**Background**

A small firm builds survey vehicles to order, one at a time, for port authorities, research institutes and survey contractors. Its customers map the seabed from small ships with a deck crane. They need a torpedo-shaped underwater vehicle that runs without a cable.

**Goals**

- Dive to 300 m, sealed to IP68.
- Run for 16 hours at 3 knots on a mean draw of 300 W, and reach 5 knots.
- Carry the customer's sonars: two side-scan arrays of 380 x 42 mm, one looking out to each side, and a multibeam head of 200 x 120 mm and 7.5 kg looking down.
- Float unaided in sea water, by no more than 2% of its mass.
- Gain at least 7 kg of lift in an emergency, also when main power or the controller has failed, but never act on deck.
- Put out a recovery line on command. Its bow point takes 1 kN from any side.
- Let batteries and electronics come out on deck with hand tools, without disturbing a sensor.
- After a knock on its steering gear, be repairable on board without opening the drive.

**Constraints**

- Store in a rack of 4.5 x 0.9 x 0.9 m; weigh at most 400 kg dry.
- Hang from two points by shackles with 22 mm pins, with a snatch of 2 g.
- Use 48 V, as the customers' chargers do. When it is switched off, no outside contact is live.
- Sea water from -2 to 30 °C; air round the electronics up to 45 °C.
- Twelve a year. The made mechanical pieces should cost under €60,000 a vehicle, and tooling for the whole design under €25,000.
- The maker has general machining, sheet metal, welding, printing, plastics and composites shops, and regular suppliers of castings, mouldings, forgings, coatings, springs and circuit boards.

The designer's answer:

**What depth, crane and battery ask**

At 300 m the sea presses with 1,025 x 9.81 x 300 = 3.0 MPa. I allow 330 kg for the vehicle. As it leaves the water it also lifts about 130 kg of trapped water, so at 2 g the crane pulls 460 x 9.81 x 2 = 9 kN, about half on each eye.

Sixteen hours at 300 W is 4.8 kWh. Two bought 3 kWh packs leave a fifth in reserve. Computers, sonars, navigation and modems are rated at 160 W together, which leaves 140 W for driving. If half of that becomes thrust power, drag at 3 knots may be 70 W / 1.54 m/s = 45 N.

**A flooded skin over two dry cylinders**

A dry hull of 420 mm diameter and this length encloses about 0.45 m³. To float level it would have to weigh 460 kg, which is over the limit. So the skin floods, and only two cylinders resist pressure.

Each is a 6061-T6 tube, 290 mm outside, 8 mm thick and 820 mm long. Its hoop stress is 3.02 x 290 / (2 x 8) = 55 MPa. Over the 756 mm between the caps' spigots, the usual short-cylinder formula gives buckling at about 9.5 MPa. One tube of twice the length would buckle at about 4.5 MPa, too close to 3.0. Two tubes also part the batteries from the electronics and leave a bay between them for the emergency weight. The flat caps are 24 mm thick. Taken as freely supported over the 267 mm bore, and before the connector holes, they see about 116 MPa.

Rigid foam of 250 kg/m³, a grade for 300 m, fills most of the ring between tubes and skin. Round the fore tube the ring frames stand 391 mm apart: 35 mm of frame and two blocks of 178 mm. Round the aft tube the upper quarters take three blocks in one bay and the other bay takes one, so one block shape serves 25 places.

**A frame that opens in the middle**

If the housings came out through the stern, the tail drive would have to come off first. Instead the frame parts in the mid bay, where three links bridge its spine and side rails. With the two aft panels off, the leads unplugged and twelve M8 screws out, the latch comes down and the two bodies draw apart. Once the twelve M6 screws of its cap are out too, each tray slides out on that cap like a drawer. The Doppler log and the inertial unit stay where they are. They share one beam and two dowels, so their alignment holds.

A welded frame would need machining after welding. Seven identical milled rings and sawn, drilled 6061 bars need no welding, and this serves the cost aim. The lifting eyes are titanium, with a 30 mm bore for the 22 mm pin. Beside the bore, 2 x 13 x 16 mm carries 4.5 kN at 11 MPa.

**Skins without hard tooling**

Glass-epoxy lay-up would be stiffer, but it takes hours of handwork for each shell. I use 5 mm ASA sheet. The four body panels are cut flat and rolled hot, with no mould for their openings. Only nose and tail are formed on moulds. ASA grows about 1.4 mm more than the aluminium over 760 mm and 25 K, so one row of screws fixes each panel and the others sit in slots of 1.5 mm each way. Nose cap, mast, fins and propeller are printed in PA12, which needs no tool.

**Four fins in oil**

A swivelling thruster would save the fins, but it steers only while it pushes. Four separate fins also steer while the vehicle glides. At 5 knots one fin of 0.033 m² gives at most about 112 N, at a lift coefficient of 1. Allowing 20 mm between that force and the shaft, it asks 2.2 N m. A bought 5 N m gear motor through 2:1 bevel gears gives 10 N m at peak, and I rate it at 8. The motor is 117 mm long and the hull's radius here is 128 mm, so four motors can't lie radially. They lie lengthwise.

In a dry drive the shaft seals would hold back 3.0 MPa, which plain lip seals can't. The tail is filled with oil, and a spring-loaded compensator keeps it slightly above sea pressure.

A knock must not reach the seals. The fin's titanium spar has a 9 mm neck outside the seal. It yields at π x 9³ / 32 x 275 MPa = 20 N m, where the water gives 112 N x 0.10 m = 11 N m. To change a bent spar, its fin, a tail skin and the rudder that stands through that skin come off and one pin is driven out, with the oil left in.

**A propeller without a gearbox**

A small fast motor would need a reducer. A frameless 48 V motor of 8.2 N m at 1,000 rpm gives 860 W straight to the shaft. It fits in the cone behind the fin shafts. The propeller is 250 mm across with 220 mm of pitch, so it would advance 3.7 m/s without slip, against 2.6 m/s at 5 knots. A pair of angular-contact bearings takes thrust both ways.

**A weight that lets go only under water**

An electromagnet would draw power for 16 hours and drop its load on deck when switched off. Here a spring keeps a bolt under the head of a 10 kg steel slug, and a solenoid pulls it. In water the slug weighs 85 N. With the reactions in its block the bolt bears 207 N in all, so friction at 0.15 is 31 N. The spring adds 22 N as the head comes free: 53 N against 80 N. A backup battery can feed the solenoid. A pressure switch keeps its circuit open above 2.5 m, so nothing drops on deck while that switch works.

**Leads, assembly and switching off**

Leads run through windows in the rings to bought wet-mate connectors in the caps. A docking connector joins the electronics drawer to its far cap. A magnet in the run plug closes the packs' enable loop, through a sealed switch in the charge socket; with the plug out, no 48 V leaves a pack and the charge pins are dead.

The fore and aft bodies are built first, each with its tube, foam and drawer. They are joined, and the latch goes in. The tail drive, built apart, follows, then bow, sensors, skins and fins.

**Check against the brief**

- Depth and IP68: to be tested. The tube and a plain cap hold by calculation, at 55 and 116 MPa against a yield of 276, but the connector holes raise the stress in the caps. A plain hole can double it to 232 MPa; what the threads add is to be worked out.
- 16 hours, 3 and 5 knots: the energy is there in new packs, 6 kWh against 4.8; what cold and age leave of it is to be asked of their maker. Drag is to be tested.
- Sonars: met. The arrays sit on the flanks and the multibeam head under the bow bay.
- Floating: estimated 0.9% light; to be tested in a tank. The six trim plates shift only 1.6 kg, so brackish water may need other ballast.
- Emergency lift: met, 8.6 kg from the slug. Release with power or controller dead is to be tested. The latch can't work shallower than 2.5 m, and whether that will do is still to be asked of the buyer. Its bolt's PTFE coat wears and must be renewed, at an interval to be found by wear tests.
- Never on deck: met by the pressure switch while it works, as it closes only above 1.25 bar; missed if it sticks shut, since pulling the run plug would then drop the weight. A second switch must go in series, in the spare port of the electronics housing's front cap. The model below lacks it so far, and no vehicle should go out without it.
- Recovery line: a hatch in the nose is thrown off and floats away with it; to be tested. At 1 kN sideways on the shackle the bow strut sees about 40 MPa in its 40 mm neck, but the M16 stud under the eye depends on its tightening, so its torque must be worked out and then proved by a pull test.
- Service on deck: met for the sensors, missed for safe parting, else to be tested. Hand tools do it. The aft belly panel's openings for the side-scan arrays run out to its upper edge, at some cost in drag. Closed ones would leave a strip whose foot stands 205 x sin 77° = 200 mm out where the arrays reach 206 mm, so the panel would have to be sprung about 6 mm a side. A depth sensor on the electronics' cap would come out with them, so the water probe, which stays in the bow on a lead of its own, measures depth too. At 3 knots the flow on the bow may add up to 1,025 x 1.54² / 2 = 1.2 kPa, or 0.12 m, which the vehicle computer takes off by the propeller's speed, as the Doppler log's is over the seabed and leaves out the current. The bodies need support as they part: to keep them off hands and feet, each must be strapped by its ring frames into a cradle on a common track. Its brakes, a carriage for the battery drawer, whose packs alone weigh 42 kg, and about 0.27 m of room under the hull for the latch to come down, are to be worked out. Neither this cradle nor the shear pin in the next point is in the model below yet, and both hold up its release.
- Knocked steering: met by the spar for a blow that bends it, with the drive closed. A badly bent one may have to be sawn off to free the tail skin. For a blow that twists the fin it is missed: the neck yields only at 159 MPa x π x 9³ / 16 = 23 N m, twice the gear motor's peak at the shaft, so the gears may suffer first. The spar's pin must become a shear pin that parts between the water's 2.2 N m and the motor's 10 N m; its size, and what then keeps the fin on, are to be worked out.
- Rack: met. It is 4.0 m long with the shackle forward, 0.70 m wide and 0.79 m high.
- Mass: met, an estimated 330 kg.
- Two-point lift: the eyes hold easily; the whole frame is to be proof-lifted.
- 48 V: met. Dead contacts: missed while the battery housing's signal lead is unplugged, else to be tested. An enable pair beside the charge pins would keep the packs' standby supply, at about 1 mA, with the run plug out. So the loop has no contact in the charge socket: it closes through a sealed magnetic switch in the socket, worked by a magnet in the run plug and in the charger's. That leaves two pins, the charge pair, and they are dead while the switch is open. It must close only once the plug covers the pins. The magnetic stop switch is its neighbour, 42 mm away, where a magnet's field is about (15 / 42)³ = 1/22 of that at 15 mm; still, each is to be tested against the other's magnet. When the bodies part, though, the loose plug of the signal lead still has that standby supply. The lead must be unplugged at the battery cap instead, and its connector there needs a magnetic switch of the same kind, worked by the plug. This isn't in the model below yet either, and it too holds up the release.
- Water from -2 to 30 °C: the compensator has to follow the oil's swelling; to be tested.
- 45 °C air: to be tested. The thin trays carry only part of the heat to the caps, so how hot each unit runs has to be calculated first.
- Cost and tooling: not costed, so neither limit is shown to be kept at twelve a year; prices for the made pieces and the moulds are needed before release. Sheet skins, sawn rails, repeated rings and foam, and printed shapes help to keep both low.

design.py (build123d, millimetres) builds the pieces and their assembly, and ends with product, the parts list, where each made piece names the folder of its shop programs. Its other words: bodies: what moves as one, the first standing still; joins: how the copies of a body hold; joints: a tree, each at 0 in the pose drawn; after: joints that move first; holds_by: the pair that keeps a setting, or hand, or load; stops: copies that meet at the end of a range; couples: gears, screws, belts and cables; springs: their two ends; cables: drawn only; order: each copy with the way it comes from, and how far; show: about six seconds of the product at work; stands: false if it is held, hung or bolted down; comes_out: pulls right out; slack: loose by nature, but captive; yearly: how many are made in a year; spec: the ratings, loads, sizes and flows of such a product; drives: what moves each axis; balances: it walks, flies, swims or balances; tolerances: datums, sizes and fits that matter, by piece. Part 1 of 6:

FILE: design.py
"""Torpedo-shaped survey AUV: a flooded fairing over a frame with two pressure housings and an oil-filled tail drive."""

import functools
import math

from build123d import *


# Stations run aft from the tip of the nose cap. Clock angles run from the top towards starboard (-Y).
# ---------------------------------------------------------------- hull and skin
HULL_R = 210
SKIN = 5
SEAM, PANEL_SEAM, NOSE_BOND = 1.5, 2, 0.1  # along the hull, between the ends of the panels, and the cement between the nose's halves
SKIN_SLIDE = 1.5
CAP_DEPTH, CAP_R, CAP_WALL = 56, 118, 8
NOSE_ROWS = [(CAP_DEPTH, CAP_R), (100, 147), (200, 183), (320, 204.5), (420, 209.9)]  # station, radius
NOSE_SLOPES = (0.8, 0.022)  # the aft end keeps 1.25 deg of draft
TAIL_ROWS = [(2790, HULL_R), (2950, 207), (3100, 195), (3250, 172), (3450, 128), (3600, 88)]
TAIL_END, TAIL_SLOPE = 3775, 0.3
SKIN_CLOCKS = (-76, -20, 20, 76)  # screws of one half shell
SKIN_ROW = 11  # from the middle of a ring frame to a row of skin screws
CAP_SCREW_R, CAP_GRIP, WASHER_T = 80, 14, 1.6
PROBE_PORT, CAP_VENT = (140, 95, 30), (30, 104, 10)  # clock, radius, diameter
CAP_HOLE_D = 36  # the bow strut stands free in it, so the line's pull doesn't reach the cap
SONAR_PANE, PANE_T = (110, 34), 1.5  # the cap is half a wave thick ahead of the obstacle sonar
BOW_RING_T, BOW_RING_BORE = 20, 184
HATCH_TILT = 20
HATCH_AT = Pos(-170, 0, 174) * Rot(0, HATCH_TILT, 0)
HATCH_L, HATCH_W, HATCH_CORNER, HATCH_GAP, HATCH_GRIP = 172, 112, 50, 1.5, 8
LOCKER_DEPTH, LOCKER_WALL, LOCKER_LEDGE, LOCKER_FLANGE, MAGNET_LEVEL = 72, 4, 8, 10, -36
HATCH_MAGNET, HATCH_ARMATURE, HATCH_POST_D = (25, 20), (25, 3), 32  # they hold 130 N against 31 N of suction at 5 knots
FLOAT_L, FLOAT_W, FLOAT_T, FLOAT_CORNER, FLOAT_X = 116, 88, 20, 40, -16
LINE_D, LINE_NOTCH = 6, 34
RECESS_S, RECESS_CLOCK, RECESS_L, RECESS_W = 2660, 55, 70, 146
RECESS_FLOOR, RECESS_WALL, RECESS_PITCH = 176, 6, 42
RECESS_CAPS = {"charge": (34, 18, 4), "stop": (36, 20, 2), "data": (24, 16, 2)}  # run plug, knob and cap: diameter, height, edge
RECESS_FOOT, RECESS_SCREW, RECESS_RIB = (60, 60, 14), 20, (62, 4)  # it stands on the side rail, and its ribs back it against the tube
ELBOW_D, ELBOW_H, ELBOW_REACH, ELBOW_STEM, PANEL_NUT_H = 28, 14, 24, 22, 8  # the leads leave by moulded elbows, 11 clear of the tube
VENT_S, VENT_CLOCK = 1230, 35
DRAIN_D = 20
UNIT_SOCKET, CABLE_WAY = (13, 14), 20  # a wet unit's micro socket, and a hole that passes its plug of 16

# ---------------------------------------------------------------- frame
RING_R, RING_BORE_R, RING_T = HULL_R - SKIN, 149, 35
RINGS = (445, 814, 1205, 1596, 1987, 2556, 2769)
NOSE_RING, STOP_RING, FORE_LIFT, MID_RING, AFT_BAY_RING, AFT_LIFT, TAIL_RING = RINGS
LINER_BORE, LINER_LEAD = 290.8, (2, 8)  # the housings slide in these; lead-in: across, along
QUARTERS, DIAGONALS = (0, 90, 180, 270), (45, 135, 225, 315)
NOTCH_CORNER = 7
WINDOW_R, WINDOW_W, WINDOW_ARC = 176, 32, 24
TOP_DUCT_R, TOP_DUCT = 163, (28, CABLE_WAY)
ROD_R, ROD_CLOCKS = 170, (22, 68, 112, 158, 202, 248, 292, 338)
FRAME_START, FRAME_END = NOSE_RING - RING_T / 2, TAIL_RING + RING_T / 2
SPINE_W, SPINE_T, SPINE_R, SPINE_SCREW = 70, 20, 178, 22
SPINE_TOP = SPINE_R + SPINE_T
RAIL_W, RAIL_T, RAIL_R, RAIL_SCREW = 50, 12, 190, 13
# The frame parts in the mid bay, where three links bridge the stubs of its rails. With the two aft panels off and the links' twelve screws out, the latch
STUB_L, LINK_L, LINK_T, LINK_SCREWS = 90, 352, 15, (25, 65)  # screws: from a stub's end
SPANS = {"fore": (FRAME_START, MID_RING + RING_T / 2 + STUB_L), "aft": (AFT_BAY_RING - RING_T / 2 - STUB_L, FRAME_END)}
LINK_R, SPINE_LINK_R, MODEM_LEAD_R = RAIL_R - LINK_T, SPINE_R - LINK_T, 157
KEEL_STARTS = (STOP_RING, AFT_BAY_RING)
KEEL_SPAN = MID_RING - STOP_RING
KEEL_RINGS = (0, FORE_LIFT - STOP_RING, AFT_LIFT - AFT_BAY_RING, KEEL_SPAN)
TRIM_SEATS, TRIM_L, TRIM_H, TRIM_SCREW = (135, 300, 480, 695), 130, 30, 40
TRIM_FITTED = ((0, 0), (0, 1), (1, 1), (1, 2))  # keel, seat: ballast, set once for the vehicle's equipment
# So trimmed, the vehicle is 2.9 kg (0.9 %) light in sea water and lies level, with its buoyancy 10.5 above its weight; without the drop weight it is 11.5 kg light.
# Trim for the site: each plate weighs 0.27 kg in water. The stacks under the Doppler log's beam and on the aft keel lie open behind the belly panels.
TRIM_STEP, STACK_Y, BEAM_STACKS, KEEL_STACK, STACK_SEAT = 6, 150, (1, 3), 2, 0  # on the beam: starboard, port
BULKHEAD_T, BULKHEAD_R, BULKHEAD_W, BULKHEAD_H, BULKHEAD_BORE = 12, 192, 374, 352, 200
BULKHEAD_SCREW_R, BULKHEAD_CLOCKS, NUT_ROOM = 166, [c + side * 14 for c in QUARTERS for side in (-1, 1)], 20
BEAM_W, BEAM_T, BEAM_BOLT_R, BEAM_END_SCREW = 120, 15, 52, 40
TAIL_RAIL_W, TAIL_RAIL_T, TAIL_RAIL_R, TAIL_RAIL_SCREW = 60, 20, 120, 18
TAIL_RAIL_START = FRAME_END + BULKHEAD_T
# The foam is rigid closed-cell PVC for hydrostatic service (Divinycell HCP 50 or equal: 250 kg/m3, crushed at 50 bar, rated for 300 m), sealed
FOAM_R, FOAM_BORE_R, FOAM_L, SHORT_FOAM_L = 203, 146, 178, 140  # the last block of a bay is fitted before it is sealed
FOAM_CLEAR, FOAM_TOP = (37, 27), 197  # beside the rails, and under the guards
BAY_FOAM_L, BAY_FOAM_FLOOR, NOSE_FOAM_R = 140, 16, 189
CHEEK_FOAM_L, CHEEK_FOAM_R, CHEEK_FOAM_FROM = 105, 166, 68  # on each side of the line locker
CROWN_FOAM_S, CROWN_FOAM_L, CROWN_FOAM_FLOOR, CROWN_FOAM_NECK, FOAM_CORNER = 1676, 178, 64, 58, 11  # between the housings, over the latch
TAIL_FOAMS = {"fore": (2840, 135, 198), "middle": (2975, 135, 186), "aft": (3110, 70, 175)}  # station, length, radius
TAIL_FOAM_BORE_R, TAIL_FOAM_GRIP, TAIL_FOAM_SEAT_D = 50, 28, 24

# ---------------------------------------------------------------- fittings on the back and bow
LUG_L, LUG_W, LUG_FOOT, LUG_EAR, LUG_EAR_R, LUG_EYE_Z, LUG_FILLET = 116, 64, 10, 16, 28, 42, 3
LUG_BORE = 30  # takes a 22 mm shackle pin or a release hook
LUG_SCREWS = [(x, y) for x in (-44, 44) for y in (-18, 18)]
MODEM_S, MODEM_D, MODEM_H, MODEM_SCREW = 880, 46, 66, 16
GUARDS = (2350, 2680)
GUARD_D, GUARD_BASE_T, GUARD_POST_R, GUARD_POST_D, GUARD_SCREW = 108, 16, 47, 8, 40
GUARD_POSTS, GUARD_RING_T, GUARD_RING_BORE = (108, 88), 3, 80
MAST_S, MAST_TOP = 2970, 442
MAST_ROOT, MAST_TIP = (131, 262, 50), (90, 218, 42)  # leading edge ahead of the station, chord, thickness
MAST_FOOT, MAST_SCREWS = (200, 60, 16), [(x, y) for x in (-85, 85) for y in (-21, 21)]
ANTENNA, ANTENNA_X = (80, 20, 290), 28
BOW_EYE_D, BOW_EYE_L, BOW_EYE_PIN, BOW_EYE_SEAT = 30, 52, 37, 2
SHACKLE_R, SHACKLE_WIRE, SHACKLE_RISE, SHACKLE_PIN = 36, 9, 72, 10
EYE_FLATS, EYE_FLATS_FROM, SHACKLE_GAP = 18, 23, 20
# The bow strut takes 2 kN from any side at the shackle, with 90 MPa at its flats
STRUT_TIP_L, STRUT_NECK_D, STRUT_NECK_L, STRUT_ROOT_D, STRUT_FOOT_D, STRUT_FOOT_L, STRUT_BOLT_R = 28, 40, 120, 56, 70, 28, 24
STRUT_FLATS, STRUT_FLATS_L, STUD_L, STUD_OUT = 34, 110, 40, 16
ARRAY_S, ARRAY_CLOCK, ARRAY_L, ARRAY_W, ARRAY_T, ARRAY_R = 2340, 109, 380, 42, 28, 183
ARRAY_SCREW, BRACKET_L, BRACKET_T, BRACKET_SCREW = 140, 44, 16, 12

# ---------------------------------------------------------------- wet sensors and emergency weight
MULTIBEAM_S, MULTIBEAM_L, MULTIBEAM_W = 545, 120, 200
DVL_S, DVL_D, DVL_H = 700, 140, 180
# The inertial unit stands on the Doppler log's beam. The same two dowels locate both, each by a hole and a slot, within 0.02 deg.
INERTIAL_D, INERTIAL_H, INERTIAL_FOOT, INERTIAL_SCREW = 140, 130, (144, 190, 12), (45, 80)
INERTIAL_SOCKET, INERTIAL_SOCKET_Z = (-62, -36), {"log": 40, "housing": 75}
DOWEL_D, DOWEL_L, DOWEL_Y, DOWEL_PLAY = 6, 30, 48, 0.03
SONAR_S, SONAR_SIZE, SONAR_SCREW, SONAR_WAY = 86, (99, 63, 40), 25, (215, 88)  # its cable's way: clock, radius
PROBE_D, PROBE_L = 50, 345
WEIGHT_D, WEIGHT_L, WEIGHT_STEM, WEIGHT_NECK, WEIGHT_HEAD = 90, 196, 25, 13, 15
WEIGHT_FALL, WEIGHT_LIFT = 270, 1.5  # until the head has left the skin; past its latched height, while it is loaded
LATCH_CONE, HEAD_LEAD = 5, (6.5, 30)  # under the head and on the bolt's point, from the bolt's axis; the head's lead-in: across, degrees
GUIDE_D, GUIDE_BORE, GUIDE_L = 116, 92, 180
BOLT_D, BOLT_Z, BOLT_TIP, BOLT_POINT, BOLT_COLLAR, BOLT_STROKE = 10, 25, 7, 0.5, (62, 66, 18), 10  # collar: from, to, diameter
BLOCK_L, BLOCK_FROM, BLOCK_TO, BLOCK_H, BLOCK_SCREW = 50, 16, 46, 37, 16
SOLENOID_FROM, SOLENOID_W, SOLENOID_L, SOLENOID_SCREW = 94, 50, 80, 16
LEVER_Y, LEVER_HOLE_D = 75, 16
LATCH_SPRING = {"wire": 1.1, "outer": 12, "active_coils": 10, "free_length": 45}
ANODE_D, ANODE_T = 40, 14

# ---------------------------------------------------------------- pressure housings
HARD_COAT = 0.025  # what hard anodising adds to a face. Sizes are those before it: a spigot leaves room for its own coat and its bore's
TUBE_D, TUBE_BORE, TUBE_L = 290, 274, 820
SEAT_D, SEAT_L, SEAT_LEAD, SEAT_RAMP = 267, 50, (1.3, 5), 13  # the wall between the seats carries 55 MPa at 300 m, and buckles at 95 bar
SPIGOT_L, SPIGOT_BORE, END_FLANGE, END_T, END_BOSS_D = 32, 232, 10, 24, 262
END_RING_BORE, END_CORD, END_GROOVE_D, END_GROOVE_W, END_GROOVES = 253.4, 5.33, 258.2, 7.2, (-15, -26)  # AS568-377, stretched 2 %
END_SCREW_R, END_SCREW_CLOCKS = 139.5, range(15, 360, 30)
END_MOUNT_R, END_TRAY_R, END_TRAY_CLOCKS, JACK_CLOCKS = 120, 122, (0, 90, 270), (0, 180)
PORT_R, PORT_CLOCKS, BATTERY_PORTS, INNER_PORT = 80, range(18, 360, 36), (54, 306, 180), (180, 45)  # inner port: clock, radius
PORT_D, PORT_PITCH = 16, 1.5  # M16 x 1.5 wet-mate bulkhead connector
PLUG_D, POWER_PLUG_D, PLUG_H, PLUG_LEVEL = 22, 30, 42, 32
HOUSING_L = TUBE_L + 2 * END_T
BATTERY_S = STOP_RING - RING_T / 2 + HOUSING_L / 2
ELECTRONICS_S = FRAME_END - HOUSING_L / 2
LATCH_S = (BATTERY_S + ELECTRONICS_S) / 2
TRAY_RING_D, TRAY_RING_BORE, TRAY_RING_T = 265, 190, 12
TRAY_T, TRAY_BEND, TRAY_W, TRAY_SIDE, TRAY_Z = 4, 5, 184, 32, -89
TRAY_L = TUBE_L - 2 * (SPIGOT_L + TRAY_RING_T) - 1
TRAY_TAB_W, TRAY_TAB, TRAY_SCREW = 96, 29, (30, 19)
# Each tray is a drawer on the cap that faces the mid bay. The leads of the electronics' aft cap reach it by a docking connector with guide pins.
DOCK_FOOT, DOCK_BODY, DOCK_SCREW, DOCK_PIN, DOCK_GAP = (110, 34, 5), (84, 34, 30), 48, (6, 12, 34), 2  # pin: diameter, length, from the middle
PATCH_L, PATCH_W, PATCH_T, PATCH_SCREW, PATCH_WAY = 250, 50, 8, 114, (17, 25)  # the bar that carries its plug; lead holes: from the middle, diameter
# Units on the trays: x, y, length, width, height, screws
BATTERY_UNITS = {"fore pack": (198, 0, 305, 160, 176, 4), "aft pack": (-112, 0, 305, 160, 176, 4), "contactor": (-312, 0, 70, 130, 70, 2)}
ELECTRONIC_UNITS = {"backup": (215, 0, 90, 90, 60, 2), "payload": (95, 0, 110, 150, 70, 4), "computer": (-20, 35, 100, 90, 50, 2),
                    "switch": (-20, -50, 100, 55, 30, 2), "converter": (-280, -44, 110, 65, 30, 2), "drive": (-280, 40, 110, 75, 35, 2)}
LEAK_PROBE, LEAK_R = (30, 10, 4), 125  # at the lowest place of each housing
BOARD_T = 1.6
SAFETY_BOARD, SAFETY_X, SAFETY_HOLES = (110, 150), -145, [(x, y) for x in (-50, 50) for y in (-70, 10, 70)]
SAFETY_PLUGS = {"supply": (-44, -20), "tail": (-44, 0), "computer": (-44, 20), "navigation": (-44, 37), "payload": (-44, 54), "hub": (-44, -48),
                "contactor": (44, -22), "latch": (44, 22), "hatch": (44, -52), "stop": (5, -37), "leak": (25, -37), "bus": (15, 37),
                "backup": (6, 60), "depth": (32, 58)}

# ---------------------------------------------------------------- tail drive
# Along the drive, z runs aft from the fin shafts.
FIN_S, FIN_SPAN = 3450, 350
FIN_ROOT, FIN_TIP, FIN_ROOT_R, FIN_GAP = (76, 192, 29), (30, 125, 17), 90, 2.5  # leading edge ahead of the shaft, chord, thickness
FIN_SCREW_R, FIN_SCREW_Y = 148, 12.5
FIN_SHAFT_D, FIN_SHAFT_FROM, FIN_SHAFT_TO, FIN_COLLAR_D, FIN_HOLE_D = 18, 19, 127, 24, 22
WHEEL_SEAT_D, FIN_LEAD = 15, (15.8, 3)  # the lead-in of the seal's lip, to DIN 3760
# A knock folds the spar's neck, outside the seal. It yields at 20 N m, where the water gives 12 at 5 knots, and passes on 70 N m at most: 320 N at the fin's tip.
SPAR_D, SPAR_TO, SPAR_SHANK, SPAR_PLAY, SPAR_SOCKET = 16, 220, (12, 23), 0.03, 25  # shank: diameter, length
SPAR_NECK_D, SPAR_NECK_AT, SPAR_NECK_FILLET, SPAR_PIN_R = 9, 133, 4, 120
FIN_BEARING, FIN_BEARINGS = (20, 42, 12), (68, 90)  # 6004, C0 5 kN: the spar folds with 4 kN on the outer one
FIN_SEAL = (FIN_SHAFT_D, 47, 7)  # a single lip, with compensated oil behind it and the sea before it
FIN_MAGNET = (6, 3)  # magnetised across its diameter
FIN_RANGE, PLANES_DOWN = 30, 8
CARTRIDGE_D, CARTRIDGE_FROM, CARTRIDGE_TO, CARTRIDGE_NOSE_D = 64, 66, 115, 54
CARTRIDGE_FLANGE_D, CARTRIDGE_FLANGE_T, CARTRIDGE_BOLT_R, CARTRIDGE_GROOVE = 92, 8, 39, 73
CORD, GROOVE_DEPTH, GROOVE_W = 2.5, 2, 3.4  # O-rings of the tail
PIN_D, CROSS_PIN_R, CROSS_PIN_L, STOP_R, STOP_PIN_L, STOP_PIN_IN, STOP_AT = 4, 62, 45, 26, 16, 9, 35
PIN_SEAT = PIN_D - 0.02  # press fit
MODULE, PINION_TEETH, WHEEL_TEETH, FACE_WIDTH = 2, 15, 30, 11
WHEEL_HUB_D, PINION_HUB_D, PINION_BACK, PINION_SET, PINION_SET_L = 28, 22, 45, 39, 5
SERVO_R = 36
PLATE_SEAT, PLATE_T, PLATE_BOLT_R, PLATE_LEAD_R, LEAD_HOLE_R, LEAD_HOLE_D = -46, 6, 66, 46, 44, 14
POST_W, POST_END, POST_BORE, POST_SCREW = 28, 18, 12, 9.5
ENCODER_BOARD, ENCODER_HOLES, ENCODER_PLUG = (34, 26), [(12, 8), (-12, -8)], (-13, 5)
DRIVE_FRONT, DRIVE_D, DRIVE_BORE, DRIVE_CHAMBER, DRIVE_WALL = -230, 180, 150, 116, 34
WAIST_D, WAIST_FROM, WAIST_RAMP = 164, -205, 18  # the oil is at sea pressure, so a thin wall does
HEAD_D, HEAD_HALF, HEAD_FLAT, FLAT_END, DRIVE_SPIGOT_END = 200, 50, 85, 62, 62
LID_D, LID_T, LID_SPIGOT_L, LID_SPIGOT_BORE, LID_GROOVES, LID_BOLT_R, LID_PORT_R = 290, 16, 18, 132, (4, 11), 82.5, 54
EIGHTHS = [22.5 + 45 * k for k in range(8)]
LID_ANODE_R, LID_ANODE_CLOCKS = 118, (135, 225)
DRIVER_BOARD, DRIVER_HOLES = (84, 84), [(x, y) for x in (-37, 37) for y in (-37, 37)]
DRIVER_MOTOR_PLUG, DRIVER_ENCODER_PLUG, DRIVER_INLET = (0, 36), (20, 36), (-19, 35)  # x and y for the upper fin; the others turn with it
DRIVER_ALARM_PLUGS, OIL_PROBE_R = {"probe": (19, -36), "level": (36, 19)}, 66
STATOR_D, STATOR_L, STATOR_BORE, STATOR_SEAT, STATOR_RIM, WINDING_H = 115, 50, 87, 138, 2.8, 6.5
ROTOR_D, ROTOR_BORE, ROTOR_OVER = 85.8, 72, 2
MOTOR_D, MOTOR_FLANGE_D, MOTOR_FLANGE_T, MOTOR_BOLT_R, MOTOR_END, MOTOR_NOSE_D = 131, 160, 12, 72.5, 286, 70
CONE_SEAT_END, CONE_SCREW_Z, CONE_CLOCKS = 248, 230, (-45, 45)
PROP_BEARING, FRONT_BEARING_Z, THRUST_Z = (20, 47, 14), 48, 250  # a floating 6204, and two 7204 face to face
SEAL_CAP_T, SEAL_CAP_END, SEAL_CAP_NOSE_D, SEAL_CAP_BOLT_R, PROP_SEAL, PROP_SEAL_Z = 8, 312, 45, 29.5, (19, 35, 7), 304.5
SEAL_CAP_SEAT_D = 48  # coated, where the bearings' seat behind it is bare
SHAFT_D, ROTOR_SEAT_D, SHAFT_COLLAR_D, PROP_SEAT_D, SHAFT_THREAD, SHAFT_END = 20, 22, 28, 15, 12, 418
TRACK_FROM, TRACK_LEAD = 285, (16.8, 4)  # the seal's track is thinner than the bearing seat; its lead-in is to DIN 3760
HUB_FROM, HUB_TO = STATOR_SEAT - STATOR_L - ROTOR_OVER, STATOR_SEAT + ROTOR_OVER + 4
ROTOR_KEY, PROP_KEY, ROTOR_KEY_Z, PROP_KEY_Z = (6, 36, 3.5), (5, 40, 3), 115, 348.5  # DIN 6885 A: width, length, depth in the shaft
KEY_GRIP = 0.03  # P9
CLIP_GROOVE_W = 1.3  # DIN 471
PROP_Z, PROP_HUB_L, PROP_HUB_R, PROP_PITCH, PROP_CLOCK, BLADES = 328, 44, (35, 25), 220, 70, 3
BLADE_ROWS = [(20, 30, 12), (50, 37, 8.5), (80, 44, 6), (104, 39, 4), (119, 25, 3), (125, 11, 2)]  # radius, chord, thickness
HUB_CONE_L, HUB_CONE_TIP_R, HUB_CONE_ROOM, PROP_WASHER = 60, 9, (32, 22), (13, 30, 6)
THRUST_WASHER_D, THRUST_WASHER_T = 40, 3  # spreads the nut's force from the shaft's narrow shoulder over the plastic hub
# The tail holds 4 l of insulating oil, ISO VG 10, which swells by 0.16 l from -2 to 55 C. It is filled nose up through the lower port, under vacuum at the fill
# valve. With the plug in, oil is pumped through the valve until the compensator holds 0.35 of its 0.6 l; the valve shuts as the hose comes off. A dive takes 0.06 l.
FILL_VALVE_D, FILL_VALVE_H = 20, 38
COMPENSATOR_D, COMPENSATOR_L, COMPENSATOR_NECK = 90, 170, (30, 70)  # the neck leaves room to pull the lid's plugs
HULL = Pos(0, 0, FIN_SPAN)  # the lower rudder's tip is at the floor

# ---------------------------------------------------------------- catalogue sizes of circlips, spring pins, standoffs and the fin gear motor
FIN_CLIP_T = 1.75  # ring thickness
FIN_CLIP_LUG = 5.9  # height of the lugs, across the ring
FIN_CLIP_B = 4.1  # ring's width opposite the gap
FIN_CLIP_HOLE = 2.5  # plier holes
FIN_CLIP_GROOVE = 44.5  # groove diameter
FIN_CLIP_SLOT = 1.85  # groove width
FIN_CLIP_GAP = 7.1  # gap between the lugs, fitted
THRUST_CLIP_T = 1.2  # ring thickness
THRUST_CLIP_LUG = 4  # height of the lugs, across the ring
THRUST_CLIP_B = 2.6  # ring's width opposite the gap
THRUST_CLIP_HOLE = 2  # plier holes
THRUST_CLIP_WIDE = 4  # width of a lug, along the ring
THRUST_CLIP_GROOVE = 19  # groove diameter
THRUST_CLIP_GAP = 3.6  # gap between the lugs, fitted
ROTOR_CLIP_T = 1.2  # ring thickness
ROTOR_CLIP_LUG = 4.2  # height of the lugs, across the ring
ROTOR_CLIP_B = 2.8  # ring's width opposite the gap
ROTOR_CLIP_HOLE = 2  # plier holes
ROTOR_CLIP_WIDE = 4  # width of a lug, along the ring
ROTOR_CLIP_GROOVE = 21  # groove diameter
ROTOR_CLIP_GAP = 3.6  # gap between the lugs, fitted
SPAR_PIN_D = 4  # nominal diameter: that of the drilled hole
SPAR_PIN_L = 18  # length
SPAR_PIN_WALL = 0.8  # wall thickness
SPAR_PIN_CHAMFER = 0.75  # length of the tapered ends
SPAR_PIN_SLOT = 0.48  # slot width, fitted
STANDOFF_M = 3  # both threads, major diameter
STANDOFF_PITCH = 0.5  # thread pitch
STANDOFF_L = 10  # length of the hexagon, the height that it gives
STANDOFF_STUD = 6  # stud length
STANDOFF_AF = 5.5  # width across flats
STANDOFF_DEPTH = 6  # female thread depth
SERVO_D = 42  # gearbox diameter
SERVO_MOTOR = 41.8  # motor diameter
SERVO_GEAR = 50  # gearbox length, longer with each stage
SERVO_CAN = 67  # motor length behind it
SERVO_GLAND = 13  # cable gland at its back
SERVO_SHAFT = 10  # shaft diameter
SERVO_KEY = (3, 20, 1.8)  # its key, DIN 6885 A: width, length, depth in the shaft
SERVO_E = 30  # shaft length from the front face
SERVO_BOSS = 25  # centring boss diameter
SERVO_BH = 2.5  # centring boss height
SERVO_PCD = 32  # bolt circle
SERVO_N = 4  # tapped holes
SERVO_MS = 4  # thread of the holes
SERVO_DEEP = 8  # depth of the holes

UP = (Align.CENTER, Align.CENTER, Align.MIN)
DOWN = (Align.CENTER, Align.CENTER, Align.MAX)
FLIP = Rot(180, 0, 0)
PITCH = {3: 0.5, 4: 0.7, 5: 0.8, 6: 1, 8: 1.25, 10: 1.5, 12: 1.75, 16: 2}
CLEARANCE = {3: 3.4, 4: 4.5, 5: 5.5, 6: 6.6, 8: 9, 10: 11}


# ================================================================ places
def aft(station):
    """Across the hull: z aft, y up, x to starboard."""
    return Location(Plane((-station, 0, 0), (0, -1, 0), (-1, 0, 0)))


def fore(station):
    """Across the hull: z forward, y up, x to port."""
    return Location(Plane((-station, 0, 0), (0, 1, 0), (1, 0, 0)))


def radial(station, clock, r=0):
    """On the hull: z outward, x forward."""
    return Pos(-station, 0, 0) * Rot(clock, 0, 0) * Pos(0, 0, r)


def polar(clock, r):
    return r * math.sin(math.radians(clock)), r * math.cos(math.radians(clock))


def dial(clock, r, z=0):
    """On the face of a round piece."""
    return Pos(*polar(clock, r), z)


def rim(clock, r, z):
    """On the rim of a round piece: z outward."""
    return Rot(0, 0, -clock) * Pos(0, r, z) * Rot(-90, 0, 0)


def cone_r(station, inset=0):
    """Radius of the tail's straight end."""
    return TAIL_ROWS[-1][1] - TAIL_SLOPE * (station - TAIL_ROWS[-1][0]) - inset * math.hypot(1, TAIL_SLOPE)


CONE_TILT = math.degrees(math.atan(TAIL_SLOPE))


# ================================================================ holes: each has a place whose z points out of the work
def plain(at, d, depth):
    return {"at": at, "d": d, "depth": depth}


def clear(at, m, thickness):
    return plain(at, CLEARANCE[m], thickness + 1)


def sunk(at, m, thickness):
    return clear(at, m, thickness) | {"countersink": round(2.24 * m, 2)}  # ISO 10642


def slotted(hole):
    """A countersunk hole, drawn out along its x."""
    return hole | {"slide": SKIN_SLIDE}


def tapped(at, m, thread):
    return plain(at, round(m - PITCH[m], 2), thread + 3 * PITCH[m]) | {"tap": m, "tap_depth": thread}


def tapped_through(at, m, thickness):
    return tapped(at, m, thickness + 2 * PITCH[m])


def port(at, thickness):
    return plain(at, PORT_D - PORT_PITCH, thickness + 6) | {"tap": PORT_D, "tap_depth": thickness + 3, "pitch": PORT_PITCH}


def reamed(at, d, depth):
    return plain(at, round(d - 0.2, 1), depth) | {"ream": d}


def slot_wire(slide, r, z):
    with BuildSketch(Plane.XY.offset(z), mode=Mode.PRIVATE) as slot:
        SlotCenterToCenter(2 * slide, 2 * r)
    return slot.sketch.wire()


def drill(holes):
    """Cuts the holes, with their drill points, from the part that is being built."""
    cutters = []
    for h in holes:
        r, depth = h.get("ream", h["d"]) / 2, h["depth"]
        mouth = [(r, 1)]
        if "tap" in h:
            mouth = [(h["tap"] / 2, 1), (h["tap"] / 2, -h["tap_depth"]), (r, -h["tap_depth"])]
        if "countersink" in h:
            wide = h["countersink"] / 2
            mouth = [(wide + 0.5, 1), (wide + 0.5, 0.5), (r, r - wide)]
        if "slide" in h:
            cutter = Solid.make_loft([slot_wire(h["slide"], *corner) for corner in (*mouth, (r, -depth))], ruled=True)
        else:
            cutter = Solid.revolve(section([(0, 1), *mouth, (r, -depth), (0, -depth - 0.6 * r)]), 360, Axis.Z)
        cutters.append(h["at"] * cutter)
    add(cutters, mode=Mode.SUBTRACT)


def section(points):
    """Half section of a round piece from (radius, z) points."""
    return Face(Wire.make_polygon([(r, 0, z) for r, z in points]))


def turn(points, mode=Mode.ADD):
    revolve(section(points), Axis.Z, mode=mode)


def groove(d_from, d_to, z, width):
    turn([(d_from / 2, z), (d_to / 2, z), (d_to / 2, z + width), (d_from / 2, z + width)], Mode.SUBTRACT)


def prism(sketch, amount):
    with BuildPart() as piece:
        extrude(sketch, amount, dir=(0, 0, 1))
    return piece.part


# ================================================================ the hull's form
def meridian(rows, slopes, inset):
    line = Edge.make_spline([Vector(-s, r) for s, r in rows], [Vector(-1, k) for k in slopes])
    if not inset:
        return line
    steps = [k / 12 for k in range(13)]
    return Edge.make_spline([line @ k + (line % k).rotate(Axis.Z, 90) * inset for k in steps], [line % 0, line % 1])


def hull_body(rows, slopes, inset, ahead, behind):
    """Solid of revolution through the rows, run out straight at both ends."""
    line = meridian(rows, slopes, inset)
    a, b = line @ 0 - (line % 0) * ahead, line @ 1 + (line % 1) * behind
    back = Wire.make_polygon([line @ 1, b, (b.X, 0), (a.X, 0), a, line @ 0], close=False)
    return Solid.revolve(Face(Wire([line, *back.edges()])), 360, Axis.X).rotate(Axis.X, 45)


@functools.cache
def nose_body(inset=0):
    return hull_body(NOSE_ROWS, NOSE_SLOPES, inset, 25, 40)


@functools.cache
def tail_body(inset=0):
    return hull_body(TAIL_ROWS, (0, -TAIL_SLOPE), inset, 35, 200)


def foil(lead, chord, thickness, z=0, grow=0):
    """Symmetric four-digit section with a blunt trailing edge; x forward."""
    chord, lead = chord + 2 * grow, lead + grow
    shares = [(1 - math.cos(math.pi * k / 10)) / 2 for k in range(11)]
    half = [(lead - chord * u, 5 * (thickness + 2 * grow) * (0.2969 * u**0.5 - 0.126 * u - 0.3516 * u**2 + 0.2843 * u**3 - 0.1036 * u**4) + (0.8 + 2 * grow) * u**2) for u in shares]
    points = [Vector(x, -y, z) for x, y in half[:0:-1]] + [Vector(x, y, z) for x, y in half]
    return Face(Wire([Edge.make_spline(points), Edge.make_line(points[-1], points[0])]))


# ================================================================ skin
NOSE_JOINT = NOSE_RING - SEAM / 2
NOSE_SCREW_R = NOSE_ROWS[-1][1] + NOSE_SLOPES[1] * (NOSE_RING - SKIN_ROW - NOSE_ROWS[-1][0])
SKIN_ROUND = [c + half for half in (0, 180) for c in SKIN_CLOCKS]
NOSE_SIDES = {"starboard": 1, "port": -1}
NOSE_HOLES = {name: [sunk(radial(NOSE_RING - SKIN_ROW, c, NOSE_SCREW_R), 6, SKIN) for c in SKIN_ROUND if side * math.sin(math.radians(c)) > 0] for name, side in NOSE_SIDES.items()}


def hatch_outline(grow=0):
    with BuildSketch() as outline:
        RectangleRounded(HATCH_L + 2 * grow, HATCH_W + 2 * grow, HATCH_CORNER + grow)
    return outline.sketch


def make_starboard_nose_fairing():
    """The nose is formed in halves; their seam is solvent-welded and faired under the paint"""
    with BuildPart() as nose:
        add(nose_body())
        add(nose_body(SKIN), mode=Mode.SUBTRACT)
        split(bisect_by=Plane.YZ.offset(-CAP_DEPTH), keep=Keep.BOTTOM)
        split(bisect_by=Plane.YZ.offset(-NOSE_JOINT), keep=Keep.TOP)
        split(bisect_by=Plane.XZ.offset(NOSE_BOND / 2), keep=Keep.TOP)
        extrude(HATCH_AT * hatch_outline(), 40, both=True, mode=Mode.SUBTRACT)
        drill(NOSE_HOLES["starboard"])
    return nose.part


def make_port_nose_fairing():
    with BuildPart() as nose:
        add(mirror(make_starboard_nose_fairing(), about=Plane.XZ, mode=Mode.PRIVATE))
    return nose.part


SONAR_DROP = (STRUT_FLATS + SONAR_SIZE[2]) / 2
CAP_SEAT = CAP_DEPTH - 1
CAP_SPHERE = (CAP_R**2 + CAP_DEPTH**2) / (2 * CAP_DEPTH)


def pane_pocket():
    with BuildPart() as pocket:
        with BuildSketch():
            with Locations((0, -SONAR_DROP - 2)):
                SlotOverall(*SONAR_PANE)
        extrude(amount=CAP_SEAT)
        with Locations((0, 0, CAP_SPHERE)):
            Sphere(CAP_SPHERE - PANE_T, mode=Mode.INTERSECT)
    return pocket.part


def make_nose_cap():
    """z aft from the tip."""
    screws, pocket = [dial(c, CAP_SCREW_R, CAP_SEAT) for c in QUARTERS], pane_pocket()
    with BuildPart() as cap:
        with Locations((0, 0, CAP_SPHERE)):
            Sphere(CAP_SPHERE)
            Sphere(CAP_SPHERE - CAP_WALL, mode=Mode.SUBTRACT)
        split(bisect_by=Plane.XY.offset(CAP_SEAT), keep=Keep.BOTTOM)
        add(pocket, mode=Mode.SUBTRACT)
        with Locations(*screws):
            Cylinder(10, CAP_SEAT - 28, align=DOWN)
        Cylinder(CAP_HOLE_D / 2, CAP_DEPTH, mode=Mode.SUBTRACT)
        with Locations(*screws):
            Cylinder(CLEARANCE[6] / 2, CAP_SEAT, align=DOWN, mode=Mode.SUBTRACT)
            with Locations((0, 0, -CAP_GRIP)):
                Cylinder(6.4, CAP_SEAT, align=DOWN, mode=Mode.SUBTRACT)
        for clock, r, d in (PROBE_PORT, CAP_VENT):
            with Locations(dial(clock, r)):
                Cylinder(d / 2, CAP_DEPTH, align=UP, mode=Mode.SUBTRACT)
    return cap.part


def insert_seat(*places):
    with Locations(*places):
        Cylinder(3.5, 12, align=DOWN, mode=Mode.SUBTRACT)  # heat-set insert M6 x 10


def make_bow_ring():
    """Bonded into the mouth of the nose; z aft from the tip"""
    with BuildPart() as ring:
        with BuildSketch(Plane.XY.offset(CAP_SEAT)):
            Circle(2 * CAP_R)
            Circle(BOW_RING_BORE / 2, mode=Mode.SUBTRACT)
            with PolarLocations(CAP_SCREW_R + 8, 4):
                SlotCenterToCenter(16, 22)
            with Locations(polar(*PROBE_PORT[:2])):
                Circle(PROBE_PORT[2] / 2 - 2, mode=Mode.SUBTRACT)
            with Locations(polar(*CAP_VENT[:2])):
                Circle(CAP_VENT[2] / 2, mode=Mode.SUBTRACT)
        extrude(amount=BOW_RING_T)
        add(aft(0).inverse() * nose_body(SKIN + 0.1), mode=Mode.INTERSECT)
        insert_seat(*[dial(c, CAP_SCREW_R, CAP_SEAT) * FLIP for c in QUARTERS])
    return ring.part


def make_line_hatch():
    """Thrown off on command, it floats away with the end of the recovery line, which is tied round its post."""
    with BuildPart() as hatch:
        with BuildSketch():
            with Locations((HATCH_GRIP / 2, 0)):  # the locker floods through the wider gap aft
                RectangleRounded(HATCH_L - 2 * HATCH_GAP - HATCH_GRIP, HATCH_W - 2 * HATCH_GAP, HATCH_CORNER - HATCH_GAP)
            with Locations((HATCH_L / 2, 0)):
                SlotOverall(2 * LINE_NOTCH, LINE_D + 2, mode=Mode.SUBTRACT)  # lets the line in
        extrude(amount=40, both=True)
        add(HATCH_AT.inverse() * nose_body(), mode=Mode.INTERSECT)
        add(HATCH_AT.inverse() * nose_body(SKIN), mode=Mode.SUBTRACT)
        with Locations((0, 0, MAGNET_LEVEL)):
            Cylinder(HATCH_POST_D / 2, -MAGNET_LEVEL - 3, align=UP)
            Cylinder(HATCH_ARMATURE[0] / 2 + 0.1, HATCH_ARMATURE[1], align=UP, mode=Mode.SUBTRACT)
    return hatch.part


def float_outline():
    with BuildSketch() as outline:
        with Locations((FLOAT_X, 0)):
            RectangleRounded(FLOAT_L, FLOAT_W, FLOAT_CORNER)
        Circle(HATCH_POST_D / 2 + 0.2, mode=Mode.SUBTRACT)
    return outline.sketch


def make_hatch_float():
    return prism(float_outline(), FLOAT_T)


def make_line_locker():
    """The recovery line is flaked loosely under the float"""
    with BuildPart() as locker:
        extrude(Pos(0, 0, -LOCKER_DEPTH) * hatch_outline(LOCKER_FLANGE), LOCKER_DEPTH + 5)
        add(HATCH_AT.inverse() * nose_body(SKIN + 2 * LOCKER_WALL), mode=Mode.SUBTRACT)
        extrude(Pos(0, 0, -LOCKER_DEPTH) * hatch_outline(LOCKER_WALL - LOCKER_LEDGE), LOCKER_DEPTH + 5)
        add(HATCH_AT.inverse() * nose_body(SKIN + 0.1), mode=Mode.INTERSECT)
        extrude(Pos(0, 0, LOCKER_WALL - LOCKER_DEPTH) * hatch_outline(-LOCKER_LEDGE), LOCKER_DEPTH + 5, mode=Mode.SUBTRACT)
        with Locations((0, 0, MAGNET_LEVEL)):
            Cylinder(HATCH_POST_D / 2, LOCKER_DEPTH + MAGNET_LEVEL, align=DOWN)
            Cylinder(HATCH_MAGNET[0] / 2 + 0.1, HATCH_MAGNET[1], align=DOWN, mode=Mode.SUBTRACT)
            Cylinder(CABLE_WAY / 2, LOCKER_DEPTH, align=DOWN, mode=Mode.SUBTRACT)
        with Locations((55, 0, -LOCKER_DEPTH)):
            Cylinder(4, 3 * LOCKER_WALL, mode=Mode.SUBTRACT)  # drain
    return locker.part


# Body panels. Openings: station, clock from the panel's crown, length, width on the flat, corner radius.
PANEL_MID_R = HULL_R - SKIN / 2
PANEL_ARC = 180 - math.degrees(SEAM / PANEL_MID_R)
FORE_PANEL, AFT_PANEL = RINGS[:4], RINGS[3:]
ARRAY_RUNOUT = 56  # takes the arrays' openings past the belly panel's upper edge, so that it drops clear of them


def round_opening(station, clock, d):
    return station, clock, d, d, d / 2


PANELS = {
    "fore top": (FORE_PANEL, [round_opening(MODEM_S, 0, MODEM_D + 4), (FORE_LIFT, 0, LUG_L + 4, LUG_W + 6, 4), (VENT_S, VENT_CLOCK, 14, 36, 6)]),
    "aft top": (AFT_PANEL, [*[round_opening(s, 0, GUARD_D + 5) for s in GUARDS], (AFT_LIFT, 0, LUG_L + 4, LUG_W + 6, 4),
                            (RECESS_S, RECESS_CLOCK, RECESS_L, RECESS_W, 28)]),
    "fore belly": (FORE_PANEL, [(MULTIBEAM_S, 0, MULTIBEAM_L + 8, MULTIBEAM_W + 20, 6), round_opening(DVL_S, 0, DVL_D + 12),
                                *[round_opening(s, c, DRAIN_D) for s in (1010, 1400) for c in (-10, 10)]]),
    "aft belly": (AFT_PANEL, [*[(ARRAY_S, side * (180 - ARRAY_CLOCK + math.degrees(ARRAY_RUNOUT / 2 / PANEL_MID_R)), ARRAY_L + 4, ARRAY_W + 4 + ARRAY_RUNOUT, 5) for side in (-1, 1)],
                              round_opening(LATCH_S, 0, WEIGHT_D + 8), *[round_opening(s, c, DRAIN_D) for s in (2270, 2660) for c in (-10, 10)]]),
}


def panel_holes(rings):
    """A row at each ring: the second fixes the panel, and the others slide."""
    rows = [[sunk(radial(s - rings[0], c, HULL_R), 6, SKIN) for c in SKIN_CLOCKS] for s in (*[ring + SKIN_ROW for ring in rings[:-1]], rings[-1] - SKIN_ROW)]
    return [hole if k == 1 else slotted(hole) for k, row in enumerate(rows) for hole in row]


def wrapped(length, width, corner, level):
    """An opening that was cut in the flat, as it lies after rolling, seen from the axis on a plane at that level."""
    def bent(p):
        return Vector(p.X, level * math.tan(p.Y / PANEL_MID_R), level)
    with BuildSketch(mode=Mode.PRIVATE) as flat:
        Circle(corner) if length == width else RectangleRounded(length, width, corner)
    edges = []
    for e in flat.sketch.edges():
        if e.geom_type == GeomType.LINE:
            edges.append(Edge.make_line(bent(e @ 0), bent(e @ 1)))
        elif e.is_closed:
            edges.append(Edge.make_spline([bent(e @ (k / 16)) for k in range(16)], periodic=True, parameters=list(range(17))))
        else:
            edges.append(Edge.make_spline([bent(e @ (k / 4)) for k in range(5)], parameters=list(range(5))))
    return Wire(edges)


def opening(length, width, corner):
    return Solid.make_loft([wrapped(length, width, corner, level) for level in (160, 215)], ruled=True)


def body_panel(name):
    rings, openings = PANELS[name]
    with BuildPart() as panel:
        with BuildSketch(Plane.XZ.rotated((-PANEL_ARC / 2, 0, 0))):
            with Locations(((rings[0] - rings[-1]) / 2, PANEL_MID_R)):
                Rectangle(rings[-1] - rings[0] - PANEL_SEAM, SKIN)
        revolve(axis=Axis.X, revolution_arc=PANEL_ARC)
        add([radial(s - rings[0], clock) * opening(*size) for s, clock, *size in openings], mode=Mode.SUBTRACT)
        drill(panel_holes(rings))
    return panel.part


def make_fore_top_panel():
    return body_panel("fore top")


def make_aft_top_panel():
    return body_panel("aft top")


def make_fore_belly_panel():
    return body_panel("fore belly")


def make_aft_belly_panel():
    return body_panel("aft belly")


RECESS_BACK, RECESS_RAIL = RECESS_FLOOR - RECESS_WALL, Rot(90 - RECESS_CLOCK, 0, 0) * Pos(0, 0, RAIL_R)
RECESS_INSERTS = [RECESS_RAIL * Pos(side * RECESS_SCREW, 0, 0) for side in (-1, 1)]


def make_service_recess():
    """Behind the opening in the flank, and free of the panel, which lifts off without a lead; z outward from the hull's axis."""
    with BuildPart() as box:
        with BuildSketch(Plane.XY.offset(RECESS_BACK)):
            RectangleRounded(RECESS_L + 22, RECESS_W + 18, 36)
        extrude(amount=40)
        Cylinder(RING_R - 0.3, 200, rotation=(0, 90, 0), mode=Mode.INTERSECT)
        with Locations(RECESS_RAIL * Pos(0, -12, 0)):
            Box(*RECESS_FOOT, align=(Align.CENTER, Align.MIN, Align.MAX))
        with Locations(*[(12, side * RECESS_PITCH / 2, RECESS_BACK) for side in (-1, 1)]):
            Box(*RECESS_RIB, 30, align=DOWN)
        Cylinder(TUBE_D / 2 + 0.5, 200, rotation=(0, 90, 0), mode=Mode.SUBTRACT)
        insert_seat(*RECESS_INSERTS)
        with BuildSketch(Plane.XY.offset(RECESS_FLOOR)):
            RectangleRounded(RECESS_L, RECESS_W - 4, 28)
        extrude(amount=40, mode=Mode.SUBTRACT)
        with Locations((0, 0, RECESS_FLOOR)):
            with GridLocations(0, RECESS_PITCH, 1, 3):
                Cylinder(PORT_D / 2 + 0.25, 20, mode=Mode.SUBTRACT)
    return box.part


# Tail fairing halves, built from the middle of the last ring frame.
CONE_SCREW_S = FIN_S + CONE_SCREW_Z
TAIL_SCREW_HOLES = [sunk(radial(SKIN_ROW, c, HULL_R), 6, SKIN) for c in SKIN_CLOCKS] + [
    slotted(sunk(radial(CONE_SCREW_S - TAIL_RING, c, cone_r(CONE_SCREW_S, SKIN)) * Rot(0, -CONE_TILT, 0) * Pos(0, 0, SKIN), 6, SKIN)) for c in CONE_CLOCKS]
TAIL_SHAFT_HOLES = [plain(radial(FIN_S - TAIL_RING, c, TAIL_ROWS[-2][1] + 4), FIN_HOLE_D, 16) for c in (-90, 0, 90)]
TAIL_DRAINS = [plain(radial(s - TAIL_RING, 0, r + 3), DRAIN_D, 14) for s, r in (TAIL_ROWS[1], TAIL_ROWS[3])]
MAST_BASE = TAIL_RAIL_R + TAIL_RAIL_T


def mast_opening():
    lead, chord, _ = MAST_ROOT
    with BuildSketch() as outline:
        add(Pos(TAIL_RING - MAST_S, 0, 0) * foil(*MAST_ROOT, grow=1))
        with Locations((TAIL_RING - MAST_S + lead - chord, 0)):
            Circle(3.5)
    return outline.sketch


def tail_shell():
    with BuildPart() as shell:
        add(Pos(TAIL_RING, 0, 0) * tail_body())
        add(Pos(TAIL_RING, 0, 0) * tail_body(SKIN), mode=Mode.SUBTRACT)
        with Locations((-SEAM / 2, 0, SEAM / 2)):
            Box(TAIL_END - TAIL_RING - SEAM / 2, 3 * HULL_R, 2 * HULL_R, align=(Align.MAX, Align.CENTER, Align.MIN), mode=Mode.INTERSECT)
        drill(TAIL_SCREW_HOLES + TAIL_SHAFT_HOLES)
    return shell.part


def make_tail_top_fairing():
    with BuildPart() as half:
        add(tail_shell())
        extrude(mast_opening(), 2 * HULL_R, dir=(0, 0, 1), mode=Mode.SUBTRACT)
    return half.part


def make_tail_belly_fairing():
    with BuildPart() as half:
        add(tail_shell())
        drill(TAIL_DRAINS)
    return half.part


def make_mast():
    height = MAST_TOP - MAST_BASE
    with BuildPart() as mast:
        loft([foil(*MAST_ROOT, MAST_FOOT[2]), foil(*MAST_TIP, height)], ruled=True)
        with BuildSketch():
            RectangleRounded(*MAST_FOOT[:2], 6)
        extrude(amount=MAST_FOOT[2])
        with Locations((ANTENNA_X, 0, 0)):
            Box(ANTENNA[0] + 0.4, ANTENNA[1] + 0.4, ANTENNA[2] + 4, align=UP, mode=Mode.SUBTRACT)  # radios and antennas are potted in here
        insert_seat(*[Pos(x, y, 0) * FLIP for x, y in MAST_SCREWS])
    return mast.part


FIN_SCREW_AT = Pos(0, -FIN_SCREW_Y, FIN_SCREW_R) * Rot(90, 0, 0)


def make_fin():
    """z outward from the hull's axis, along the spar that is its core."""
    with BuildPart() as fin:
        loft([foil(*FIN_ROOT, FIN_ROOT_R), foil(*FIN_TIP, FIN_SPAN)], ruled=True)
        add(Pos(FIN_S, 0, 0) * tail_body(-FIN_GAP), mode=Mode.SUBTRACT)
        Cylinder(SPAR_D / 2 + 0.1, SPAR_TO + 1, align=UP, mode=Mode.SUBTRACT)
        drill([sunk(FIN_SCREW_AT, 5, 2 * FIN_SCREW_Y + 2) | {"d": 5.2}])
    return fin.part

def make_propeller():
    """z aft from the hub's front face."""
    sections = []
    for r, chord, thickness in BLADE_ROWS:
        twist = math.degrees(math.atan(PROP_PITCH / (2 * math.pi * r)))
        sections.append(rim(0, r, PROP_HUB_L / 2) * Rot(0, 0, twist) * foil(0.45 * chord, chord, thickness))
    blade = Solid.make_loft([s.outer_wire() for s in sections])
    with BuildPart() as prop:
        Cone(*PROP_HUB_R, PROP_HUB_L, align=UP)
        with PolarLocations(0, BLADES):
            add(blade)
        Cylinder(PROP_SEAT_D / 2 + 0.1, PROP_HUB_L, align=UP, mode=Mode.SUBTRACT)
        Box(PROP_KEY[0] + 0.2, PROP_SEAT_D / 2 + PROP_KEY[0] - PROP_KEY[2] + 0.4, PROP_HUB_L, align=(Align.CENTER, Align.MIN, Align.MIN), mode=Mode.SUBTRACT)
    return prop.part


HUB_CONE_OUTSIDE = [(PROP_HUB_R[1], 0), (HUB_CONE_TIP_R + 4, HUB_CONE_L - 6), (HUB_CONE_TIP_R, HUB_CONE_L)]
CONE_SET_Z, CONE_SET_L = 28, 10  # a set screw keeps the cone from running off its thread
HUB_CONE_HOLES = [tapped(Pos(0, 0, HUB_CONE_ROOM[1]) * FLIP, SHAFT_THREAD, 27), tapped(rim(0, 20, CONE_SET_Z), 4, 16)]


def make_hub_cone():
    with BuildPart() as cone:
        turn([(0, 0), *HUB_CONE_OUTSIDE, (0, HUB_CONE_L)])
        Cylinder(HUB_CONE_ROOM[0] / 2, HUB_CONE_ROOM[1], align=UP, mode=Mode.SUBTRACT)
        drill(HUB_CONE_HOLES)
    return cone.part


# ================================================================ frame
RING_NOTCHES = [(0, SPINE_W, SPINE_R, SPINE_SCREW, 17.5)] + [(c, RAIL_W, RAIL_R, RAIL_SCREW, 16) for c in QUARTERS[1:]]
RING_ROD_HOLES = [clear(dial(c, ROD_R, RING_T), 8, RING_T) for c in ROD_CLOCKS]
RING_FACE_HOLES = [tapped(dial(c, BULKHEAD_SCREW_R, RING_T), 8, 21) for c in BULKHEAD_CLOCKS]
RING_RIM_HOLES = [tapped(rim(c, RING_R, RING_T / 2 + row), 6, 17) for c in SKIN_ROUND for row in (-SKIN_ROW, SKIN_ROW)] + [
    tapped(rim(c, floor, RING_T / 2) * Pos(side * pitch, 0, 0), 8, thread) for c, _, floor, pitch, thread in RING_NOTCHES for side in (-1, 1)]


def ring_outline():
    with BuildSketch() as outline:
        Circle(RING_R)
        Circle(RING_BORE_R, mode=Mode.SUBTRACT)
        for clock, width, floor, *_ in RING_NOTCHES:
            with Locations(Rot(0, 0, -clock) * Pos(0, floor + 30)):
                RectangleRounded(width + 2 * NOTCH_CORNER, 60, NOTCH_CORNER, mode=Mode.SUBTRACT)
        for clock in DIAGONALS:  # cable windows
            SlotArc(Edge.make_circle(WINDOW_R, start_angle=clock - WINDOW_ARC / 2, end_angle=clock + WINDOW_ARC / 2), WINDOW_W, mode=Mode.SUBTRACT)
        with Locations((0, TOP_DUCT_R)):
            SlotOverall(*TOP_DUCT, mode=Mode.SUBTRACT)
    return outline.sketch


def make_ring_frame():
    with BuildPart() as ring:
        extrude(ring_outline(), RING_T)
        drill(RING_ROD_HOLES + RING_FACE_HOLES + RING_RIM_HOLES)
    return ring.part


LINER_R = RING_BORE_R - 0.05
LINER_INSIDE = [(LINER_BORE / 2 + LINER_LEAD[0], RING_T), (LINER_BORE / 2, RING_T - LINER_LEAD[1]), (LINER_BORE / 2, LINER_LEAD[1]), (LINER_BORE / 2 + LINER_LEAD[0], 0)]


def make_ring_liner():
    with BuildPart() as liner:
        turn([*LINER_INSIDE, (LINER_R, 0), (LINER_R, RING_T)])
    return liner.part


def flat_bar(length, width, thickness, holes):
    """A rail: it runs aft from its origin, and z is outward."""
    with BuildPart() as bar:
        Box(length, width, thickness, align=(Align.MAX, Align.CENTER, Align.MIN))
        drill(holes)
    return bar.part


def on_rail(body, stations, offsets, z):
    """Places on a rail of the fore or the aft body, round those of the stations that lie on it."""
    start, end = SPANS[body]
    return [Pos(start - s - x, y, z) for s in stations if start < s < end for x, y in offsets]


def pair(x=0, y=0):
    return [(-x, -y), (x, y)]


BEAMS = (MULTIBEAM_S, DVL_S, LATCH_S)
BRACKETS = (ARRAY_S - ARRAY_SCREW, ARRAY_S + ARRAY_SCREW)
LINK_STATIONS = [*[SPANS["fore"][1] - x for x in LINK_SCREWS], *[SPANS["aft"][0] + x for x in LINK_SCREWS]]
SPINE_RING_SCREWS = {body: on_rail(body, RINGS, pair(y=SPINE_SCREW), SPINE_T) for body in SPANS}
SPINE_LINK_SCREWS = {body: on_rail(body, LINK_STATIONS, [(0, 0)], SPINE_T) for body in SPANS}
SIDE_RING_SCREWS = {body: on_rail(body, RINGS, pair(y=RAIL_SCREW), RAIL_T) for body in SPANS}
SIDE_LINK_SCREWS = {body: on_rail(body, LINK_STATIONS, [(0, 0)], RAIL_T) for body in SPANS}
SIDE_BEAM_SCREWS, SIDE_BRACKET_SCREWS = on_rail("fore", BEAMS, pair(BEAM_END_SCREW), RAIL_T), on_rail("aft", BRACKETS, pair(BRACKET_SCREW), RAIL_T)
SIDE_RECESS_SCREWS = on_rail("aft", [RECESS_S], pair(RECESS_SCREW), RAIL_T)
SPINE_HOLES = {body: [sunk(at, 8, SPINE_T) for at in SPINE_RING_SCREWS[body] + SPINE_LINK_SCREWS[body]]
               + [tapped_through(at, 10, SPINE_T) for at in on_rail(body, (FORE_LIFT, AFT_LIFT), LUG_SCREWS, SPINE_T)]
               + [tapped_through(at, 6, SPINE_T) for at in on_rail(body, GUARDS, pair(GUARD_SCREW), SPINE_T)]
               + [clear(at, 6, SPINE_T) for at in on_rail(body, [MODEM_S], pair(MODEM_SCREW), SPINE_T)]
               + [plain(at, CABLE_WAY, SPINE_T + 1) for at in on_rail(body, (MODEM_S, *GUARDS), [(0, 0)], SPINE_T)] for body in SPANS}
SIDE_RAIL_HOLES = {body: [sunk(at, 8, RAIL_T) for at in SIDE_RING_SCREWS[body] + SIDE_LINK_SCREWS[body]] + [sunk(at, 6, RAIL_T) for at in small]
                   for body, small in zip(SPANS, (SIDE_BEAM_SCREWS, SIDE_BRACKET_SCREWS + SIDE_RECESS_SCREWS))}
LINK_START = LATCH_S - LINK_L / 2
LINK_BEAM_SCREWS = [Pos(x - LINK_L / 2, 0, LINK_T) for x, _ in pair(BEAM_END_SCREW)]
LINK_HOLES = [tapped_through(Pos(LINK_START - s, 0, LINK_T), 8, LINK_T) for s in LINK_STATIONS] + [sunk(at, 6, LINK_T) for at in LINK_BEAM_SCREWS]
KEEL_L = KEEL_SPAN + RING_T
KEEL_HOLES = [sunk(Pos(-RING_T / 2 - s, side * RAIL_SCREW, RAIL_T), 8, RAIL_T) for s in KEEL_RINGS for side in (-1, 1)] + [
    sunk(Pos(-RING_T / 2 - s + side * TRIM_SCREW, 0, RAIL_T), 6, RAIL_T) for s in TRIM_SEATS for side in (-1, 1)]
TRIM_HOLES = [tapped(Pos(side * TRIM_SCREW - TRIM_L / 2, 0, TRIM_H), 6, 15) for side in (-1, 1)]
TRIM_PLATE_HOLES = [clear(Pos(side * TRIM_SCREW - TRIM_L / 2, 0, TRIM_STEP), 6, TRIM_STEP) for side in (-1, 1)]
LID_FRONT_S = FIN_S + DRIVE_FRONT - LID_T
TAIL_RAIL_L = LID_FRONT_S - TAIL_RAIL_START
RAIL_END_HOLES = [tapped(Pos(x, side * TAIL_RAIL_SCREW, TAIL_RAIL_T / 2) * Rot(0, way, 0), 8, 17) for x, way in ((0, 90), (-TAIL_RAIL_L, -90)) for side in (-1, 1)]
TAIL_RAIL_HOLES = RAIL_END_HOLES + [tapped(Pos(TAIL_RAIL_START - s - length / 2, 0, TAIL_RAIL_T), 6, 13) for s, length, _ in TAIL_FOAMS.values()]
MAST_RAIL_HOLES = RAIL_END_HOLES + [clear(Pos(TAIL_RAIL_START - MAST_S + x, y, TAIL_RAIL_T), 6, TAIL_RAIL_T) for x, y in MAST_SCREWS] + [
    plain(Pos(TAIL_RAIL_START - MAST_S + ANTENNA_X, 0, TAIL_RAIL_T), CABLE_WAY, TAIL_RAIL_T + 1)]


def long_rail(body, width, thickness, holes):
    start, end = SPANS[body]
    return flat_bar(end - start, width, thickness, holes[body])


def make_fore_spine():
    return long_rail("fore", SPINE_W, SPINE_T, SPINE_HOLES)


def make_aft_spine():
    return long_rail("aft", SPINE_W, SPINE_T, SPINE_HOLES)


def make_fore_side_rail():
    return long_rail("fore", RAIL_W, RAIL_T, SIDE_RAIL_HOLES)


def make_aft_side_rail():
    return long_rail("aft", RAIL_W, RAIL_T, SIDE_RAIL_HOLES)


def make_bay_link():
    """Hung by both eyes at 2 g, the upper one is pulled with 2.6 kN; its two screws at each end bear 30 kN in shear."""
    return flat_bar(LINK_L, RAIL_W, LINK_T, LINK_HOLES)
